Caterers and keen home cooks who stir-fry outdoors on bottled gas need a stronger and more even flame than a kitchen hob gives. They need a gas burner that bolts into an existing wok stand. It is lit with a hand lighter and watched while it burns, so no igniter or flame-failure device is wanted. The cook sets the flame with one hand, must see at a glance whether the gas is off, and expects the setting to stay. The burner stands in rain, soup boils over onto it, and blocked gas passages must be cleanable with ordinary tools.

The stand has three brackets with M6 screws at 120° on a 218 mm circle, one of them opposite the gas inlet. The space between them is clear over 200 mm. Propane comes from an adjustable regulator, 30 kPa at most, through a hose of 10 mm bore. The hose clamp is 9 mm wide and reaches 20 mm from the hose's axis.

We are a metal-goods works with machining, presswork, welding, finishing and assembly. Regular suppliers cover castings, forgings, mouldings, plating, springs and fasteners.

| Target | Value |
|---|---|
| Yearly volume | 10,000 |
| Works cost | €60 at most |
| Heat at 13.5 kPa | at least 30 kW |
| Heat at 2.74 kPa | at least 14 kW |
| Flame | stays on the burner up to 30 kPa |
| Circle of flames | at least 140 mm |
| Height above / below the brackets | 90 / 30 mm at most |
| Control, from the burner's centre | at least 350 mm |
| Overall length | 650 mm at most |
| Mass | 6 kg at most |
| Force at the control | 20 N at most |
| Pan knocked against the top | 100 N sideways |
| Hose pulled down | 100 N |
| Shove on the control at its end of travel | 75 N |
| Gas joints | tight at 150 kPa |

The designer's answer:

**What the flame asks for**

At 13.5 kPa propane leaves an orifice at √(2 × 13,500 / 1.87) = 120 m/s. With a discharge factor of 0.82 and 93 MJ/m³, 3.8 mm² of orifice gives 35 kW. At 2.74 kPa the same area gives 15.8 kW. Both beat their targets, so the total orifice area is 3.8 mm². What remains is how to mix in air and spread the flame.

| Choice | Alternative | Why it loses |
|---|---|---|
| A mixer at every jet; the ring holds only gas | One mixer feeding a drilled ring | It needs a 54 mm bore for the same area, and a ring full of mixture can burn back when throttled |
| 24 jets | 12 larger jets | In proportion, their tubes grow from 47.7 to 67 mm and the top stands 96 mm above the brackets; the limit is 90 |
| Cast ring | Welded sheet ring | 240,000 threaded bosses a year to weld gas-tight |
| Jet of stock tube and a short cup | Both turned as one from 23 mm bar | 200 g of brass a jet against 57 g, or 3.4 kg more a burner; a heavy charge on the €60 |
| Quarter-turn ball valve | Needle valve | It takes several turns, and its knob does not show "off" |

**Twenty-four jets on two circles**

Sixteen jets stand on a 155 mm circle and eight on a 90 mm circle. The outer ones are 30.2 mm apart, so their 23 mm cups leave 7 mm for air to rise and are close enough to light each other. Each orifice is 0.45 mm.

The gas stream draws air through four 5.5 mm holes. Their 95 mm² about equals the tube's 97 mm² bore. The nozzle's tip stands 1.25 mm above the holes' lower edge, so soup drains out before it reaches the orifice.

On top, a spreader divides the mixture among eight 2.8 mm ports. At 35 kW they carry 35,000 / 1,182 = 30 W/mm². The cup's rim stands in the lower third of each port's stream, to hold a slow flame that relights the rest.

The tube is screwed on dry, by hand. Taking it off bares the orifice for cleaning, while a 9/16 inch spanner holds the nozzle.

**A hollow ring that can be cast**

The chamber is 13 mm high and 64 mm wide. Its section is some 200 times the orifice area, so all jets see one pressure. Roof and floor are 5.5 mm. Every millimetre more on both would add 0.4 kg, and 9 mm would break the 6 kg limit.

Raised pads bring the metal under each nozzle to 11 mm, enough for a 10 mm M10 thread. The core is carried through the inlet and two holes in the floor, later closed with standard half-inch plugs. A 46 mm centre opening feeds air to the inner jets. A small blind dimple sits on the inlet boss.

**Keeping the valve cool and upright**

The 350 mm and 650 mm limits allow 190.5 to 308 mm of exposed pipe. I take 246.5 mm, near the middle, which puts the stem 406 mm out. How warm the valve gets there isn't shown; it must be measured at full flame against what its NBR rings and PVC grip can take. If it is too hot, the pipe can grow by 61 mm.

At the ring a taper thread wedges in the iron. Wrenching it 1.5 to 2.5 turns past hand tight covers one full turn, so the stem can always be brought upright. At the valve a taper would wedge open a brass wall of only 1.5 mm. There a parallel thread draws the pipe onto a flat washer.

**A valve that shows and holds its setting**

The 6.5 mm bore has nearly nine times the area of all the orifices, so it costs little pressure. PTFE seats, each sprung by a squeezed O-ring, rub on the ball and hold any setting. I estimate 0.47 N m of friction, or 8 N at 60 mm.

The stem is 22 mm long and cannot be stood up in the 14 mm chamber. It goes in from above, under a screwed gland that also stops it blowing out.

The lever lies along the pipe when open and across it when shut. Its 13.3 mm crank lifts the handle's underside to about 30 mm above the hose's axis, over the clamp's 20 mm. Two shoulders on its eye meet one post on the body. A catalogue valve with threaded ends would need a screwed hose tail, one more gas joint; here barb and post belong to one forging.

**Materials and processes**

| Piece | Material | Process and what it asks |
|---|---|---|
| Manifold | Cast iron | Sand cast round a core; draft, even walls, stock on the pads; painted |
| Nozzle | Brass C360 | Turned from hexagon bar; thread reliefs, short orifice |
| Mixing tube | Brass C360 | Sawn from stock tube, tapped, cross drilled |
| Cup, spreader | Brass C360 | Turned from bar; ports drilled in an indexing jig |
| Feed pipe | Steel S235 | Stock half-inch pipe, threaded, zinc plated |
| Valve body, adapter | Brass CW617N | Forged, then turned; draft, stock on sealing faces |
| Ball | Brass C360 | Turned, slotted, chrome plated |
| Stem, gland | Brass C360 | Turned; stem flats and tang milled |
| Seats | PTFE | Turned from rod |
| Lever | Steel S355 | Stamped, zinc plated; one thickness |
| Grip | PVC | Moulded over the lever |

Bought: plugs, O-rings, the pipe washer and the M6 locking nut.

**Order of assembly**

1. Put a seat and the ball in the body, then the stem from above, then the gland.
2. Stand the adapter with its recess up, lay in the second seat and screw the body down on it, with gas sealant on the thread.
3. Fit the lever and nut, and leak-test the valve. Tighten the pipe on its washer.
4. Plug the ring and screw in the nozzles with high-temperature cement.
5. Add the tubes. Run each cup up its spreader's spigot and screw the head in until the cup jams on the tube.
6. Wrench the pipe into the ring until the stem is upright. Pressure-test and fire.

**Check against the brief**

| Target | Verdict |
|---|---|
| 10,000 a year | Met by the choice of processes; casting, forging and stamping suit it |
| €60 | Not costed; stock tube, one iron casting and 24 identical jets serve it. Bought prices and machining times must be totalled before release |
| 30 kW / 14 kW | Met by calculation: 35 / 15.8 kW |
| Flame stays on | To be tested at 30 kPa, where the ports carry 52 kW, or 44 W/mm². There is no air shutter to trim it, so if it lifts, the ports or air holes must be resized |
| Circle of 140 mm | Met: 155 mm |
| Fit on the brackets | Met: three 8 mm holes on a 218 mm circle, one opposite the inlet; the ring is 195 mm across, in 200 mm |
| Rain and soup | Iron is painted and steel zinc plated; the paint's life on a hot, wet ring is still to be proved |
| Height 90 / 30 mm | Met: 76 / 19 mm |
| Control at 350 mm | Met: 406 mm |
| Length 650 mm | Met: 589 mm |
| Mass 6 kg | Met: 4.9 kg |
| Force 20 N | 8 N estimated; to be tested |
| Pan, 100 N | Met by calculation. Worst is the nozzle's neck, 8.6 mm over a 4 mm bore: 100 MPa from bending and 110 MPa from tightening, against about 300 MPa for half-hard bar |
| Hose, 100 N | Met by calculation. Worst is the pipe's thread at the ring: 100 N × 296 mm / 301 mm³ = 98 MPa, against 235 |
| Shove, 75 N | Met by calculation; to be tested. Worst is the stop post, which takes 75 N × 61.5 / 7.2 = 641 N, 3.8 mm above its rib. Hot-forged brass may yield at 140 MPa, and a post 6 mm wide would reach about 150. This one is 8 mm wide: 641 N × 3.8 mm / 28.6 mm³ = 85 MPa |
| 150 kPa | To be tested |

The weak spots are my own trade-offs:
- Four machined pieces a jet are the largest cost risk, and the first to simplify if the total passes €60.
- Walls are thin beside the threads: 1.15 mm in the tube, 1.5 mm in the adapter and only 1 mm in the valve's neck. The adapter's socket must therefore be cut true to its flats.
- The lever sits on only 5 mm² of stem shoulder, so its nut is limited to 1.2 N m.

design.py (build123d, millimetres) builds the pieces and their assembly, and ends with product, the parts list, where each made piece names the folder of its shop programs. Its other words: bodies: what moves as one, the first standing still; joins: how the copies of a body hold; joints: a tree, each at 0 in the pose drawn; holds_by: the pair that keeps a setting, or hand, or load; stops: copies that meet at the end of a range; order: each copy with the way it comes from, and how far; show: about six seconds of the product at work; stands: false if it is held, hung or bolted down; mounted: what a wall, door or bench holds; yearly: how many are made in a year; spec: the ratings, loads, sizes and flows of such a product; tolerances: datums, sizes and fits that matter, by piece.

FILE: design.py
"""24-jet LPG wok burner: a cored iron ring with brass jets, fed by a pipe and a quarter-turn ball valve."""
from math import cos, radians, sin, sqrt, tan

from build123d import *


# Feed pipe: DN15, with half-inch Whitworth threads (55 degrees, 14 an inch)
pipe_d, pipe_bore, pipe_shown = 21.3, 16.1, 246.5
g12_d, g12_pitch, g12_drill, g12_minor, pipe_chamfer = 20.955, 1.814, 19, 18.8, 1.2
# At the ring an ISO 7-1 R1/2 taper wedges in an Rp1/2 tapping: hand tight at the gauge length, then wrenched 1.5 to 2.5 turns until the stem is upright
taper, gauge_l, pipe_in_ring, taper_thread_l = 1 / 16, 8.2, 11, 15
# At the valve an ISO 228 G1/2 thread draws the pipe's faced end onto a fibre washer: 20 N m gives 4.8 kN, 70 MPa on the washer
pipe_spare, pipe_runout = 1.5, 3
washer_d, washer_bore, washer_t, washer_squeeze = 18.5, 12, 2, 0.25

# Manifold: the origin is the ring's centre, on the parting plane and the pipe's axis
ring_r, eye_r, ring_h, ring_edge, seam_step, cast_draft = 97.5, 23, 24, 3, 0.8, 5
wall, side_wall, chamber_edge, core_draft = 5.5, 5, 3, 2  # gas chamber
jet_circles = [(45, 8, 22.5), (77.5, 16, 0)]  # radius, count, first angle
pad_d, pad_h, pad_waist_d, pad_waist_h, pad_blend = 17, 5.5, 19.5, 3, 2.5
lug_count, lug_circle_r, lug_hole, lug_sink_d = 3, 109, 8, 11
lug_r, lug_side, lug_flank, lug_h, lug_edge, lug_blend = 12, 30, 25, 8.5, 2, 3
throat_x, throat_w, throat_d, throat_blend, collar_x, collar_d, inlet_x = 88, 43, 32, 2, 112, 38, 137
dimple_x, dimple_d, dimple_depth = 125.5, 4.5, 3  # blind
core_d, inlet_tap_depth, inlet_drill_depth, inlet_sink_d = 16, 18, 24, 22  # cored passage and inlet thread
boss_d, boss_circle_r, boss_angles = 30, 60, (120, 240)  # bosses round the core prints, slim enough for the floor to feed them
plug_l, plug_key, plug_sink = 10, 10, 1

nozzle_af, nozzle_hex_h = 14.3, 2  # flush with the tube, so that a 9/16 inch spanner holds it while the tube is turned
foot_m, foot_l, tube_m, shank_l, jet_pitch, jet_relief, jet_chamfer = 10, 10, 12, 7, 1, 1.1, 0.7  # M10x1 and M12x1
tip_d, tip_h, tip_cone, nozzle_bore, orifice_d, orifice_l = 8, 18, 1.5, 4, 0.45, 1.2  # spills drain by the air holes below the tip

# Mixing tube, flame cup and spreader: the spreader's M12x1 spigot runs through the tapped cup into the tube.
# The head is screwed on by its cup, which jams on the tube's end like a lock nut
tube_d, tube_l = 14.3, 47.7
tube_bore, tube_tap_depth = 11.1, 9  # both ends
edge_break = 0.3
air_d, air_z, air_count, air_angle = 5.5, 17.5, 4, 45
cup_d, cup_h, cup_mouth_d, cup_band, cup_lip, cup_groove_r = 23, 8.8, 20.6, 3.8, 0.8, 2.5
cup_floor_d, cup_floor = 18.6, 4
spreader_top_d, spreader_d, spreader_slope = 12, 16, 60
port_d, port_count, port_drop, port_depth = 2.8, 8, 1.8, 4.2
spigot_l, spreader_bore, spreader_roof = 10, 9, 1

# Valve: the origin is the ball's centre
body_d, body_l, body_edge, neck_d, neck_top, forge_draft = 18.5, 21, 1, 10, 16, 3
post_x0, post_x1, post_w, post_top, rib_top = -10.2, -7.2, 8, 20.5, 15
barb_d, barb_root_d, barb_l = 11.2, 9.8, 19.5  # for LPG hose of 10 mm bore
barb_pitch, barb_count, barb_ramp, barb_root_w, barb_nose = 4, 3, 1.8, 0.8, 3.5
hex_af, hex_l, hex_chamfer = 24, 12, 1.1
pipe_socket_l, socket_thread_l, relief_clear = 10, 8.7, 0.1  # ISO 228 G1/2 socket; its plain foot centres the washer
ball_d, ball_l, valve_bore, chamber_d = 13, 11, 6.5, 14
slot_w, slot_l, slot_floor, slot_corner = 2.1, 7.4, 4.5, 0.8  # ends short of the seats; 2 degrees of play on the tang
seat_d, seat_face, recess_x, recess_floor, seat_play, seat_float = 13, 4, 5, 7.6, 0.15, 0.2
backing_id, backing_cord, backing_gap = 8, 2, 1.45  # 90 Shore O-ring behind each seat, squeezed 27% for 250 N
body_m, body_pitch, body_relief, body_thread_l, body_thread_h = 16, 0.75, 1.1, 5.2, 0.5  # M16x0.75, five turns, stronger than the body's wall
stem_bore, stem_d, stem_play, tang_w, thrust_d, thrust_h = 6.6, 6, 0.08, 2, 7.3, 0.8
stem_flats, stem_pitch, nut_h = 4, 1, 7
oring_id, oring_cord, oring_z, groove_d, groove_w = 5, 1, (7.8, 9.6), 5.05, 1.3  # 80 Shore, squeezed 22%
lead_z, lead_angle = 10.3, 20  # the O-rings, 7.05 across, clear the gland's thread and enter by this cone
# The stem is too long to be stood up inside the chamber, so it goes in from above, under a gland whose head seats on the neck
gland_m, gland_pitch, gland_l, gland_relief, gland_af, gland_head_h = 8, 0.5, 3.5, 1.1, 9.525, 1.5  # M8x0.5, 3/8 inch hexagon
gland_bore, gland_root_d, gland_drill, neck_thread_l = 6.1, 7.3, 7.5, 4.2

# Lever and grip: the origin is on the stem's axis, at the lever's underside
lever_z, lever_t, lever_w, lever_eye_r, lever_play = 17.7, 2.28, 10, 6.5, 0.2
stop_r, stop_w, stop_corner = 9.9, 4.5, 1
crank_x, crank_rise, crank_angle, handle_angle, handle_l, bend_r = 10.5, 13.3, 45, 2, 31, 2.3
grip_x, grip_w, grip_wall = 16, 13.4, 1.1
swing = 90

# Sizes that follow
axis_z = collar_d / 2
pad_z = ring_h / 2 + pad_h
pipe_in_valve = pipe_socket_l - washer_t + washer_squeeze
pipe_l = pipe_in_ring + pipe_shown + pipe_in_valve
taper_tip_d = g12_d - gauge_l * taper
taper_l = (pipe_d - taper_tip_d) / taper
valve_x = inlet_x + pipe_shown + hex_l + body_l / 2
cup_z = nozzle_hex_h + tube_l
spreader_z = cup_z + cup_floor
spreader_h = cup_h - cup_floor
barb_end = body_l / 2 + barb_l
barb_steps = [body_l / 2 + barb_pitch * (i + 1) for i in range(barb_count)]
adapter_end = -body_l / 2 - hex_l
stem_top = lever_z + lever_t + nut_h
gland_z = neck_top - gland_l
lead_top = lead_z + (gland_drill - stem_bore) / 2 / tan(radians(lead_angle))
tang_z, journal_z, thrust_top = slot_floor + 0.3, ball_d / 2 + 0.25, gland_z - 0.1
drill_point = 0.3  # length of a 118 degree point, in diameters
jet_places = [place for circle in jet_circles for place in PolarLocations(*circle).locations]
lug_places = PolarLocations(lug_circle_r, lug_count, 180).locations
boss_places = [Rot(Z=angle) * Pos(boss_circle_r, 0) for angle in boss_angles]
knee = Vector(crank_x, lever_t / 2)
elbow = knee + Vector(crank_rise / tan(radians(crank_angle)), crank_rise)
handle_end = elbow + Vector(handle_l, 0).rotate(Axis.Z, handle_angle)
ON_FLOOR = (Align.CENTER, Align.CENTER, Align.MIN)


def ring_half(radius):
    """The ring and the inlet's throat, on one side of the parting."""
    top, lean = ring_h / 2, tan(radians(cast_draft))
    with BuildPart() as half:
        with BuildSketch(Plane.YZ.offset(throat_x)):
            SlotOverall(throat_w, ring_h - 2)
        with BuildSketch(Plane.YZ.offset(collar_x + 2)):
            SlotOverall(throat_d, throat_d - 1)
        loft()
        split(bisect_by=Plane.XY)
        with BuildSketch(Plane.XZ) as ring:
            Polygon((eye_r, 0), (radius, 0), (radius - top * lean, top), (eye_r + top * lean, top), align=None)
            fillet(ring.vertices().group_by(Axis.Y)[-1], ring_edge)
        revolve()
        fillet([e for e in half.edges(Select.NEW) if e.center().Z > 1], throat_blend)
    return half.part


def ring_blank():
    """The manifold's outside: ring, lugs, inlet, jet pads and the bosses round the core prints. The lower half stands out at the seam."""
    top = ring_h / 2
    with BuildPart() as blank:
        add(ring_half(ring_r - seam_step))
        with BuildPart(mode=Mode.PRIVATE) as lug:
            with BuildSketch():
                with BuildLine():
                    toe, heel = (Vector(x, lug_r).rotate(Axis.Z, -lug_flank) for x in (0, -lug_side))
                    Polyline(toe, heel, (heel.X, -heel.Y), (toe.X, -toe.Y))
                    ThreePointArc((toe.X, -toe.Y), (lug_r, 0), toe)
                make_face()
            extrude(amount=lug_h, dir=(0, 0, 1), taper=cast_draft)
            fillet(lug.edges().group_by(Axis.Z)[-1], lug_edge)
        with Locations(lug_places):
            add(lug.part)
        fillet([e for e in blank.edges(Select.NEW) if e.center().Z > 1], lug_blend)
        add(ring_half(ring_r), rotation=(180, 0, 0))
        with BuildSketch() as collar:
            Polygon((collar_x, 0), (inlet_x, 0), (inlet_x, g12_d / 2), (inlet_x - 0.5, collar_d / 2), (collar_x + 4, collar_d / 2), (collar_x - 1, top + 2), align=None)
            fillet(collar.vertices().group_by(Axis.Y)[-1], ring_edge - 1)
        revolve(axis=Axis.X)
        with BuildPart(mode=Mode.PRIVATE) as pad:
            with BuildSketch(Plane.XZ):
                with BuildLine():
                    waist, foot = (pad_waist_d / 2, pad_waist_h), (pad_waist_d / 2 + pad_blend, 0)
                    Polyline(foot, (0, 0), (0, pad_h), (pad_d / 2, pad_h), waist)
                    RadiusArc(waist, foot, -3 * pad_blend)
                make_face()
            revolve()
        with Locations([Pos(Z=top) * place for place in jet_places]):
            add(pad.part)
        with BuildSketch(Plane.XY.offset(-top)):
            with Locations(boss_places):
                Circle(boss_d / 2)
        extrude(amount=top - axis_z, taper=cast_draft)
        fillet([e for e in blank.edges().filter_by(GeomType.CIRCLE) if abs(e.radius - boss_d / 2) < 0.01], ring_edge)
    return blank.part


def gas_room(prints=0):
    """The ring chamber with its inlet and core holes; prints carry them on past the casting."""
    half = ring_h / 2 - wall
    inner, outer = eye_r + side_wall, ring_r - seam_step - side_wall
    with BuildPart() as room:
        with BuildSketch(Plane.XZ) as chamber:
            lean = half * tan(radians(cast_draft))
            Polygon((inner, 0), (inner + lean, -half), (outer - lean, -half), (outer, 0), (outer - lean, half), (inner + lean, half), align=None)
            fillet([v for v in chamber.vertices() if abs(v.Y) > 1], chamber_edge)
        revolve()
        with BuildSketch(Plane.XY):
            Polygon((outer - 8, 0), (inlet_x + prints, 0), (inlet_x + prints, core_d / 2), (outer + 10, core_d / 2), (outer - 7, half - 1), align=None)
        revolve(axis=Axis.X)
        with BuildSketch():
            with Locations(boss_places):
                Circle(core_d / 2)
        extrude(amount=-axis_z - prints, taper=core_draft)
    return room.part


def make_manifold():
    with BuildPart() as manifold:
        add(ring_blank())
        add(gas_room(), mode=Mode.SUBTRACT)
        with Locations([Pos(Z=pad_z) * place for place in jet_places]):
            Hole(foot_m / 2, pad_z)
        with Locations([Pos(Z=lug_h) * place for place in lug_places]):
            CounterSinkHole(lug_hole / 2, lug_sink_d / 2, counter_sink_angle=90)
        with Locations([Pos(Z=-axis_z) * place for place in boss_places]):
            Cylinder(g12_d / 2, axis_z, align=ON_FLOOR, mode=Mode.SUBTRACT)
        with BuildSketch(Plane.XY):  # Rp1/2 inlet
            tapped, drilled = inlet_x - inlet_tap_depth, inlet_x - inlet_drill_depth
            Polygon((drilled - drill_point * g12_drill, 0), (inlet_x, 0), (inlet_x, inlet_sink_d / 2), (inlet_x - (inlet_sink_d - g12_d) / 2, g12_d / 2),
                    (tapped, g12_d / 2), (tapped, g12_drill / 2), (drilled, g12_drill / 2), align=None)
        revolve(axis=Axis.X, mode=Mode.SUBTRACT)
        with Locations((dimple_x, 0, collar_d / 2)):
            Hole(dimple_d / 2, dimple_depth)
    return manifold.part


def make_plug():
    """DIN 906 socket pipe plug, R1/2; its taper thread is drawn plain."""
    with BuildPart() as plug:
        Cylinder(g12_d / 2, plug_l, align=ON_FLOOR)
        chamfer(plug.edges().filter_by(GeomType.CIRCLE), 1)
        with BuildSketch():
            RegularPolygon(plug_key / 2, 6, major_radius=False)
        extrude(amount=plug_l / 2, mode=Mode.SUBTRACT)
    return plug.part


def make_nozzle():
    foot, top, c = foot_m / 2, tube_m / 2, jet_chamfer
    thread_top, apex = nozzle_hex_h + shank_l, tip_h - orifice_l
    with BuildPart() as nozzle:
        with BuildSketch():
            RegularPolygon(nozzle_af / 2, 6, major_radius=False)
        extrude(amount=nozzle_hex_h)
        with BuildSketch(Plane.XZ):
            Polygon((0, -foot_l), (foot - c, -foot_l), (foot, c - foot_l), (foot, -jet_relief), (foot - c, -jet_relief), (foot - c, 0),
                    (top - c, nozzle_hex_h), (top - c, nozzle_hex_h + jet_relief), (top, nozzle_hex_h + jet_relief), (top, thread_top - c), (top - c, thread_top),
                    (tip_d / 2, thread_top), (tip_d / 2, tip_h - tip_cone), (tip_d / 2 - tip_cone, tip_h), (0, tip_h), align=None)
        revolve()
        with BuildSketch(Plane.XZ):
            Polygon((0, -foot_l), (nozzle_bore / 2, -foot_l), (nozzle_bore / 2, apex - drill_point * nozzle_bore), (0, apex), align=None)
        revolve(mode=Mode.SUBTRACT)
        Hole(orifice_d / 2)
    return nozzle.part


def make_tube():
    with BuildPart() as tube:
        Cylinder(tube_d / 2, tube_l, align=ON_FLOOR)
        chamfer(tube.edges().filter_by(GeomType.CIRCLE), edge_break)
        Hole(tube_bore / 2)
        with Locations(Rot(X=180), Pos(Z=tube_l)):
            Hole(tube_m / 2, tube_tap_depth)
        with Locations([Pos(Z=air_z) * place * Rot(Y=90) for place in PolarLocations(0, air_count, air_angle).local_locations]):
            Cylinder(air_d / 2, tube_d, align=ON_FLOOR, mode=Mode.SUBTRACT)
    return tube.part


def make_cup():
    with BuildPart() as cup:
        with BuildSketch(Plane.XZ) as section:
            with BuildLine():
                Polyline((cup_d / 2, cup_h - cup_band), (cup_d / 2, cup_h), (cup_mouth_d / 2, cup_h), (cup_floor_d / 2, cup_floor),
                         (tube_m / 2, cup_floor), (tube_m / 2, 0), (cup_d / 2, 0), (cup_d / 2, cup_lip))
                RadiusArc((cup_d / 2, cup_lip), (cup_d / 2, cup_h - cup_band), cup_groove_r)
            make_face()
            chamfer(section.vertices().group_by(Axis.Y)[-1].sort_by(Axis.X)[-1], edge_break)
        revolve()
    return cup.part


def port_planes():
    """Where the flame ports enter the spreader's flank; each plane's z points out of its port."""
    slope = radians(spreader_slope)
    mouth = Pos(spreader_top_d / 2 + port_drop * cos(slope), 0, spreader_h - port_drop * sin(slope)) * Rot(Y=spreader_slope)
    return [Plane(Rot(Z=360 * (i + 0.5) / port_count) * mouth) for i in range(port_count)]


def make_spreader():
    spigot, c = tube_m / 2, jet_chamfer
    skirt = spreader_h - (spreader_d - spreader_top_d) / 2 * tan(radians(spreader_slope))
    with BuildPart() as spreader:
        with BuildSketch(Plane.XZ):
            Polygon((0, -spigot_l), (spigot - c, -spigot_l), (spigot, c - spigot_l), (spigot, -jet_relief), (spigot - c, -jet_relief), (spigot - c, 0),
                    (spreader_d / 2, 0), (spreader_d / 2, skirt), (spreader_top_d / 2, spreader_h), (0, spreader_h), align=None)
        revolve()
        with Locations((0, 0, -spigot_l)):
            Hole(spreader_bore / 2, spigot_l + spreader_h - spreader_roof)
        with Locations(port_planes()):
            Hole(port_d / 2, port_depth)
    return spreader.part


def make_pipe():
    r, thread, c = pipe_d / 2, g12_d / 2, pipe_chamfer
    tip, far = (taper_tip_d + c * taper) / 2, pipe_l - pipe_in_valve - pipe_runout
    with BuildPart() as pipe:
        with BuildSketch():
            Polygon((0, pipe_bore / 2), (pipe_l, pipe_bore / 2), (pipe_l, thread - c), (pipe_l - c, thread), (far, thread), (far, r),
                    (taper_l, r), (c, tip), (0, tip - c), align=None)
        revolve(axis=Axis.X)
    return pipe.part


def make_washer():
    with BuildPart() as washer:
        Cylinder(washer_d / 2, washer_t, align=ON_FLOOR)
        Hole(washer_bore / 2)
    return washer.part


def stop_post():
    """The post that stops the lever, with its rib to the neck; drafted from the forging's parting plane."""
    with BuildPart() as post:
        with BuildSketch(Plane.XZ) as side:
            Polygon((post_x0, chamber_d / 2), (0, chamber_d / 2), (0, rib_top - 4), (post_x1, rib_top), (post_x1, post_top), (post_x0, post_top), align=None)
            fillet([v for v in side.vertices() if v.Y >= rib_top], 1.2)
        extrude(amount=post_w / 2, both=True, taper=forge_draft)
    return post.part


def make_body():
    mouth = -body_l / 2
    thread_end = mouth + body_thread_l
    with BuildPart() as body:
        with BuildSketch() as section:
            Polygon((mouth, 0), (barb_end, 0), (barb_end, barb_root_d / 2), (barb_end - barb_nose, barb_d / 2), (body_l / 2, barb_d / 2),
                    (body_l / 2, body_d / 2), (mouth, body_d / 2), align=None)
            fillet(section.vertices().group_by(Axis.Y)[-1].sort_by(Axis.X)[-1], body_edge)
            with Locations([(x, 0) for x in barb_steps]):
                Polygon((-barb_root_w, barb_root_d / 2), (0, barb_root_d / 2), (0, barb_d / 2), (-barb_root_w - barb_ramp, barb_d / 2), align=None, mode=Mode.SUBTRACT)
        revolve(axis=Axis.X)
        Cylinder(neck_d / 2, neck_top, align=ON_FLOOR)
        add(stop_post())
        with BuildSketch():  # thread for the adapter, ball chamber, seat recess and passage
            Polygon((mouth, 0), (barb_end, 0), (barb_end, valve_bore / 2), (recess_floor, valve_bore / 2), (recess_floor, seat_d / 2), (recess_x, seat_d / 2),
                    (recess_x, chamber_d / 2), (thread_end + body_relief, chamber_d / 2), (thread_end + body_relief, body_m / 2 + relief_clear),
                    (thread_end, body_m / 2 + relief_clear), (thread_end, body_m / 2), (mouth, body_m / 2), align=None)
        revolve(axis=Axis.X, mode=Mode.SUBTRACT)
        with BuildSketch(Plane.XZ):  # stem bore, with a lead-in for the O-rings under the gland's thread
            tapped = neck_top - neck_thread_l
            Polygon((0, 0), (stem_bore / 2, 0), (stem_bore / 2, lead_z), (gland_drill / 2, lead_top),
                    (gland_drill / 2, tapped), (gland_m / 2, tapped), (gland_m / 2, neck_top), (0, neck_top), align=None)
        revolve(mode=Mode.SUBTRACT)
    return body.part


def make_adapter():
    shoulder, tapped, floor = -body_l / 2, adapter_end + socket_thread_l, adapter_end + pipe_socket_l
    corner, root = hex_af / 2 / cos(radians(30)), body_m / 2 - body_thread_h
    with BuildPart() as adapter:
        with BuildSketch():
            Polygon((adapter_end, g12_d / 2), (tapped, g12_d / 2), (tapped, g12_minor / 2), (floor, g12_minor / 2),
                    (floor, valve_bore / 2), (-recess_floor, valve_bore / 2), (-recess_floor, seat_d / 2), (-recess_x, seat_d / 2), (-recess_x, root),
                    (-recess_x - body_thread_h, body_m / 2), (shoulder + body_relief, body_m / 2), (shoulder + body_relief, root), (shoulder, root),
                    (shoulder, hex_af / 2), (shoulder - hex_chamfer, corner + 0.1), (adapter_end + hex_chamfer, corner + 0.1), (adapter_end, hex_af / 2), align=None)
        revolve(axis=Axis.X)
        with BuildSketch(Plane.YZ):
            RegularPolygon(corner, 6, rotation=30)
        extrude(amount=adapter_end, mode=Mode.INTERSECT)
    return adapter.part


def make_ball():
    with BuildPart() as ball:
        Sphere(ball_d / 2, rotation=(0, 90, 0))
        Box(ball_l, 2 * ball_d, 2 * ball_d, mode=Mode.INTERSECT)
        Cylinder(valve_bore / 2, ball_d, rotation=(0, 90, 0), mode=Mode.SUBTRACT)
        with BuildSketch(Plane.XY.offset(slot_floor)):
            RectangleRounded(slot_w, slot_l, slot_corner)
        extrude(amount=ball_d / 2, mode=Mode.SUBTRACT)
    return ball.part


def make_seat():
    """Floats in its recess; the O-ring on its rebate seals it behind and springs it onto the ball."""
    outside, rebate, back = (seat_d - seat_play) / 2, recess_floor - backing_gap, recess_floor - seat_float
    with BuildPart() as seat:
        with BuildSketch():
            Polygon((seat_face, valve_bore / 2), (back, valve_bore / 2), (back, backing_id / 2), (rebate, backing_id / 2), (rebate, outside), (seat_face, outside), align=None)
            Circle(ball_d / 2, mode=Mode.SUBTRACT)
        revolve(axis=Axis.X)
    return seat.part


def make_stem():
    with BuildPart() as stem:
        with BuildSketch(Plane.XZ):
            journal, r, thrust_z = (stem_bore - stem_play) / 2, stem_d / 2, thrust_top - thrust_h
            Polygon((0, tang_z), (r, tang_z), (r, journal_z), (journal, journal_z), (journal, thrust_z), (thrust_d / 2, thrust_z), (thrust_d / 2, thrust_top),
                    (r, thrust_top), (r, stem_top - jet_chamfer), (r - jet_chamfer, stem_top), (0, stem_top), align=None)
            with Locations([(groove_d / 2, z) for z in oring_z]):
                Rectangle(stem_d, groove_w, align=(Align.MIN, Align.CENTER), mode=Mode.SUBTRACT)
        revolve()
        with Locations((0, 0, tang_z)), GridLocations(tang_w + stem_d, 0, 2, 1):
            Box(stem_d, stem_bore, journal_z - tang_z, align=ON_FLOOR, mode=Mode.SUBTRACT)
        with Locations((0, 0, lever_z)), GridLocations(0, stem_flats + stem_d, 1, 2):
            Box(stem_bore, stem_d, stem_top, align=ON_FLOOR, mode=Mode.SUBTRACT)
    return stem.part


def make_oring(bore, cord):
    with BuildPart() as oring:
        Torus((bore + cord) / 2, cord / 2)
    return oring.part


def make_gland():
    """Tightened to 2 N m on the neck's top; the stem's collar then has 0.1 of end play under it."""
    r, root, relief = gland_m / 2, gland_root_d / 2, gland_l - gland_relief
    with BuildPart() as gland:
        with BuildSketch(Plane.XY.offset(gland_l)):
            RegularPolygon(gland_af / 2, 6, major_radius=False)
        extrude(amount=gland_head_h)
        with BuildSketch(Plane.XZ):
            Polygon((0, 0), (root, 0), (r, edge_break), (r, relief), (root, relief), (root, gland_l), (0, gland_l), align=None)
        revolve()
        Hole(gland_bore / 2)
    return gland.part


def lever_outline(length):
    """The lever in plan, out to the centre of its round end: an eye with a stop finger for open and one for shut."""
    face = post_w / 2
    with BuildSketch() as plan:
        Circle(lever_eye_r)
        with Locations((length / 2, 0)):
            SlotCenterToCenter(length, lever_w)
        Polygon((-stop_r, face), (0, face), (0, lever_w / 2), (-face, face + stop_w), (-stop_r + 2, face + stop_w), (-stop_r, face + stop_w / 2), align=None)
        Polygon((face, 0), (face, -stop_r), (face + stop_w - 1, -stop_r), (face + stop_w, -lever_w / 2), align=None)
        fillet([v for v in plan.vertices() if v.X < crank_x], stop_corner)
    return plan.sketch


def make_lever():
    with BuildPart() as lever:
        with BuildSketch(Plane.XZ):
            with BuildLine():
                FilletPolyline((-2 * stop_r, knee.Y), knee, elbow, handle_end + (handle_end - elbow), radius=bend_r + lever_t / 2)
                offset(amount=lever_t / 2)
            make_face()
        extrude(amount=stop_r + 1, both=True)
        extrude(lever_outline(handle_end.X), amount=2 * crank_rise, mode=Mode.INTERSECT)
        with BuildSketch():
            Circle((stem_d + lever_play) / 2)
            Rectangle(2 * stem_d, stem_flats + lever_play, mode=Mode.INTERSECT)
        extrude(amount=lever_t, mode=Mode.SUBTRACT)
    return lever.part

def grip_blank():
    """The grip's outside: an oval swept over the lever's crank and rounded off at the tip."""
    thick = lever_t + 2 * grip_wall
    with BuildPart() as blank:
        with BuildLine() as path:
            FilletPolyline([(p.X, 0, p.Y) for p in (knee, elbow, handle_end)], radius=bend_r + lever_t / 2)
        end = Plane(path.line @ 1, x_dir=(0, 1, 0), z_dir=path.line % 1)
        with BuildSketch(end):
            SlotOverall(grip_w, thick)
        sweep(path=path.wire())
        with BuildSketch(end):
            SlotOverall(grip_w, thick)
            split(bisect_by=Plane.YZ)
        revolve(axis=Axis(end.origin, -end.y_dir), revolution_arc=180)
        split(bisect_by=Plane.YZ.offset(grip_x))
    return blank.part


def make_grip():
    with BuildPart() as grip:
        add(grip_blank())
        add(make_lever(), mode=Mode.SUBTRACT)
    return grip.part


def make_nut():
    """ISO 7040 M6 nylon-insert nut."""
    with BuildPart() as nut:
        with BuildSketch(Plane.XZ):
            Polygon((3, 0), (5, 0), (5.8, 0.6), (5.8, 4.6), (5, 5.2), (4.7, 5.2), (4.7, 6.3), (4, nut_h), (3, nut_h), align=None)
        revolve()
        with BuildSketch():
            RegularPolygon(5, 6, major_radius=False)
        extrude(amount=nut_h, mode=Mode.INTERSECT)
    return nut.part


if __name__ == "__main__":
    ring, valve = Pos(0, 0, axis_z), Pos(valve_x, 0, axis_z)
    jets = [ring * Pos(Z=pad_z) * place for place in jet_places]
    plug, nozzle, tube, cup, spreader, seat = make_plug(), make_nozzle(), make_tube(), make_cup(), make_spreader(), make_seat()
    oring = make_oring(groove_d, oring_cord)  # stretched 1% onto its groove
    backing = Pos(recess_floor - backing_gap / 2, 0, 0) * Rot(Y=90) * make_oring(backing_id, backing_cord)
    assembly = Compound(children=[
        ring * make_manifold(),  # Manifold-1
        *[Pos(Z=plug_sink) * place * plug for place in boss_places],  # Core plug
        *[jet * nozzle for jet in jets],  # Nozzle
        *[jet * Pos(Z=nozzle_hex_h) * tube for jet in jets],  # Mixing tube
        *[jet * Pos(Z=cup_z) * cup for jet in jets],  # Flame cup
        *[jet * Pos(Z=spreader_z) * spreader for jet in jets],  # Flame spreader
        ring * Pos(inlet_x - pipe_in_ring, 0, 0) * make_pipe(),  # Feed pipe-1
        valve * Pos(adapter_end + pipe_socket_l, 0, 0) * Rot(Y=-90) * make_washer(),  # Pipe washer-1
        valve * make_adapter(),  # Valve adapter-1
        valve * make_body(),  # Valve body-1
        valve * seat,  # Ball seat-1
        valve * Rot(Z=180) * seat,  # Ball seat-2
        valve * backing,  # Seat O-ring-1
        valve * Rot(Z=180) * backing,  # Seat O-ring-2
        valve * make_ball(),  # Ball-1
        valve * make_stem(),  # Stem-1
        valve * Pos(Z=oring_z[0]) * oring,  # Lower O-ring-1
        valve * Pos(Z=oring_z[1]) * oring,  # Upper O-ring-1
        valve * Pos(Z=gland_z) * make_gland(),  # Gland-1
        valve * Pos(Z=lever_z) * make_lever(),  # Lever-1
        valve * Pos(Z=lever_z) * make_grip(),  # Grip-1
        valve * Pos(Z=lever_z + lever_t) * make_nut(),  # Lever nut-1
    ])


def thread(male, d, pitch, axis, start, end, place=Location()):
    ends = [list((place * Pos(**{axis: along})).position) for along in (start, end)]
    return {"male": male, "d": d, "pitch": pitch, "from": ends[0], "to": ends[1]}


UP, DOWN, LEFT, RIGHT = [0, 0, 1], [0, 0, -1], [-1, 0, 0], [1, 0, 0]
jet_numbers, first_jet = range(1, len(jet_places) + 1), Pos(Z=axis_z + pad_z) * jet_places[0]
# Each of these threads wedges or is drawn down on a face, and takes a gas sealant as well: anaerobic at the valve,
# and at the manifold a high-temperature jointing cement, good to 350 C
sealed_threads = [("Feed pipe-1", "Manifold-1"), ("Feed pipe-1", "Valve adapter-1"), ("Valve adapter-1", "Valve body-1"), ("Gland-1", "Valve body-1"),
                  ("Core plug-1", "Manifold-1"), ("Core plug-2", "Manifold-1"), *[(f"Nozzle-{i}", "Manifold-1") for i in jet_numbers]]
adapter_flats = [list(Vector(adapter_end + hex_l / 2, hex_af / 2).rotate(Axis.X, angle)) for angle in (0, 120)]
product = {
    "name": "24-jet LPG wok burner",
    "yearly": 10000,
    "pieces": {
        "Manifold": {"folder": "manifold", "material": "cast iron", "finish": "#4b4a50 paint", "threads": [
            thread(False, g12_d, g12_pitch, "X", inlet_x, inlet_x - inlet_tap_depth),
            *[thread(False, foot_m, jet_pitch, "Z", pad_z, ring_h / 2 - wall, place) for place in jet_places]]},
        "Core plug": {"bought": "DIN 906 socket pipe plug 1/2 inch", "material": "steel", "finish": "zinc steel", "grams": 22,
                      "threads": [thread(True, g12_d, g12_pitch, "Z", 0, plug_l)]},
        "Nozzle": {"folder": "nozzle", "material": "brass C360", "finish": "brass", "threads": [
            thread(True, foot_m, jet_pitch, "Z", -jet_relief, -foot_l),
            thread(True, tube_m, jet_pitch, "Z", nozzle_hex_h + jet_relief, nozzle_hex_h + shank_l)]},
        "Mixing tube": {"folder": "mixing_tube", "material": "brass C360", "finish": "brass", "threads": [
            thread(False, tube_m, jet_pitch, "Z", 0, tube_tap_depth), thread(False, tube_m, jet_pitch, "Z", tube_l, tube_l - tube_tap_depth)]},
        "Flame cup": {"folder": "flame_cup", "material": "brass C360", "finish": "brass", "threads": [thread(False, tube_m, jet_pitch, "Z", cup_floor, 0)]},
        "Flame spreader": {"folder": "flame_spreader", "material": "brass C360", "finish": "brass", "threads": [thread(True, tube_m, jet_pitch, "Z", -jet_relief, -spigot_l)]},
        "Feed pipe": {"folder": "feed_pipe", "material": "mild steel S235", "finish": "zinc steel", "threads": [
            thread(True, g12_d, g12_pitch, "X", 0, taper_thread_l), thread(True, g12_d, g12_pitch, "X", pipe_l, pipe_l - pipe_in_valve - pipe_spare)]},
        "Pipe washer": {"bought": f"half-inch gas sealing washer {washer_d} x {washer_bore} x {washer_t}", "material": "aramid fibre bound with rubber NBR", "finish": "green plastic", "grams": 0.5},
        "Valve adapter": {"folder": "valve_adapter", "material": "brass CW617N", "finish": "brass", "threads": [
            thread(False, g12_d, g12_pitch, "X", adapter_end, adapter_end + socket_thread_l),
            thread(True, body_m, body_pitch, "X", -recess_x, body_relief - body_l / 2)]},
        "Valve body": {"folder": "valve_body", "material": "brass CW617N", "finish": "brass", "threads": [
            thread(False, body_m, body_pitch, "X", -body_l / 2, body_thread_l - body_l / 2),
            thread(False, gland_m, gland_pitch, "Z", neck_top, neck_top - neck_thread_l)]},
        "Ball seat": {"folder": "ball_seat", "material": "PTFE", "finish": "white plastic"},
        "Seat O-ring": {"bought": f"ORING {backing_id}x{backing_cord}", "material": "rubber NBR", "finish": "black rubber"},
        "Ball": {"folder": "ball", "material": "brass C360", "finish": "chrome"},
        "Stem": {"folder": "stem", "material": "brass C360", "finish": "brass", "threads": [thread(True, stem_d, stem_pitch, "Z", stem_top, lever_z + edge_break)]},
        "Lower O-ring": {"bought": f"ORING {oring_id}x{oring_cord}", "material": "rubber NBR", "finish": "black rubber"},
        "Upper O-ring": {"bought": f"ORING {oring_id}x{oring_cord}", "material": "rubber FKM", "finish": "green rubber"},
        "Gland": {"folder": "gland", "material": "brass C360", "finish": "brass", "threads": [thread(True, gland_m, gland_pitch, "Z", 0, gland_l - gland_relief)]},
        "Lever": {"folder": "lever", "material": "structural steel S355", "finish": "zinc steel"},
        "Grip": {"folder": "grip", "material": "PVC", "finish": "#c8283a plastic"},
        "Lever nut": {"bought": "ISO7040 M6", "finish": "zinc steel"},
    },
    "bodies": {"burner": ["Manifold-1"], "lever": ["Ball-1", "Stem-1", "Lower O-ring-1", "Upper O-ring-1", "Lever-1", "Grip-1", "Lever nut-1"]},
    "joins": [["Grip-1", "Lever-1", "overmould"], *[[a, b, "glue"] for a, b in sealed_threads]],
    "joints": [{"name": "valve", "type": "hinge", "on": "burner", "moves": "lever", "at": [valve_x, 0, axis_z], "axis": DOWN, "range": [0, swing],
                "holds_by": ["Upper O-ring-1", "Valve body-1"]}],
    "stops": [{"joint": "valve", "at": at, "between": ["Lever-1", "Valve body-1"]} for at in (0, swing)],
    "order": [
        {"group": "stem", "steps": [{"put": ["Stem-1"]}, {"put": ["Upper O-ring-1"], "from": DOWN, "travel": 10}, {"put": ["Lower O-ring-1"], "from": DOWN, "travel": 10}]},
        *[{"group": f"seat {i}", "steps": [{"put": [f"Ball seat-{i}"]}, {"put": [f"Seat O-ring-{i}"], "from": back, "travel": 5}]} for i, back in ((1, RIGHT), (2, LEFT))],
        {"group": "handle", "steps": [{"put": ["Lever-1"]}, {"put": ["Grip-1"], "from": RIGHT, "travel": 60}]},
        {"group": "body", "steps": [  # the gland keeps the stem in, the stem's tang the ball, and the ball its seat
            {"put": ["Valve body-1"]},
            {"put": ["@seat 1"], "from": LEFT, "travel": 25},
            {"put": ["Ball-1"], "from": LEFT, "travel": 25},
            {"put": ["@stem"], "from": UP, "travel": 25},
            {"put": ["Gland-1"], "from": UP, "travel": 20}]},
        {"group": "valve", "steps": [  # the adapter stands with its recess up until the body has shut the second seat in
            {"put": ["Valve adapter-1"]},
            {"put": ["@seat 2"], "from": RIGHT, "travel": 10},
            {"put": ["@body"], "from": RIGHT, "travel": 20},
            {"put": ["@handle"], "from": UP, "travel": 20},
            {"put": ["Lever nut-1"], "from": UP, "travel": 15},  # 1.2 N m
            {"put": ["Pipe washer-1"], "from": LEFT, "travel": 15},
            {"put": ["Feed pipe-1"], "from": LEFT, "travel": 15}]},
        *[{"group": f"head {i}", "steps": [{"put": [f"Flame spreader-{i}"]}, {"put": [f"Flame cup-{i}"], "from": DOWN, "travel": 20}]} for i in jet_numbers],
        {"put": ["Manifold-1"]},
        {"put": ["Core plug-1", "Core plug-2"], "from": DOWN, "travel": 20},
        {"put": [f"Nozzle-{i}" for i in jet_numbers], "from": UP, "travel": 20},  # 10 N m: 5 kN, 50 MPa on their faced pads
        {"put": [f"Mixing tube-{i}" for i in jet_numbers], "from": UP, "travel": 30},  # dry and hand tight, as are the heads
        *[{"put": [f"@head {i}"], "from": UP, "travel": 20} for i in jet_numbers],
        {"put": ["@valve"], "from": RIGHT, "travel": 30},  # wrenched by its pipe
    ],
    # The adapter's socket is cut with its forged flats as the datums, so that the wall round the thread stays even
    "tolerances": {"Valve adapter": {"datums": [[adapter_end + pipe_socket_l, washer_bore / 2, 0], *adapter_flats]}},
    "stands": False, "mounted": ["Manifold-1"],  # bolted into the stove's stand by its three lugs
    "show": [{"move": {"valve": swing}, "seconds": 2}, {"move": {"valve": swing / 2}, "seconds": 2}, {"move": {"valve": 0}, "seconds": 2}],
    "spec": {
        "size": [589, 213, 95], "grams": 4900, "mates": [["Manifold-1", f"holes {lug_circle_r * sqrt(3):.1f}"]],
        "hot": {f"Flame spreader-{i}": 300 for i in jet_numbers},
        "loads": [{"in": "Valve body-1", "bar": 1.5}, {"in": "Manifold-1", "bar": 1.5}, {"joint": "valve", "newtons": 75},
                  {"on": "Valve body-1", "newtons": 100, "way": DOWN, "at": [valve_x + barb_end - barb_nose, 0, axis_z]},
                  {"on": "Flame cup-1", "newtons": 100, "way": RIGHT}],
        "flows": [{"of": "propane gas", "bar": 0.3, "in": [valve_x + barb_end - 1, 0, axis_z],
                   "out": list((first_jet * Pos(Z=tip_h - 0.3)).position), "open": {"valve": 0}, "shut": {"valve": swing}, "bore": orifice_d},
                  {"of": "air", "bar": 0, "in": list((first_jet * Pos(Z=nozzle_hex_h + air_z) * Rot(Z=air_angle) * Pos(tube_bore / 2 + 1, 0)).position),
                   "out": list((first_jet * Pos(Z=spreader_z) * port_planes()[0].location * Pos(Z=-0.5)).position), "bore": 2.5}],
    },
}
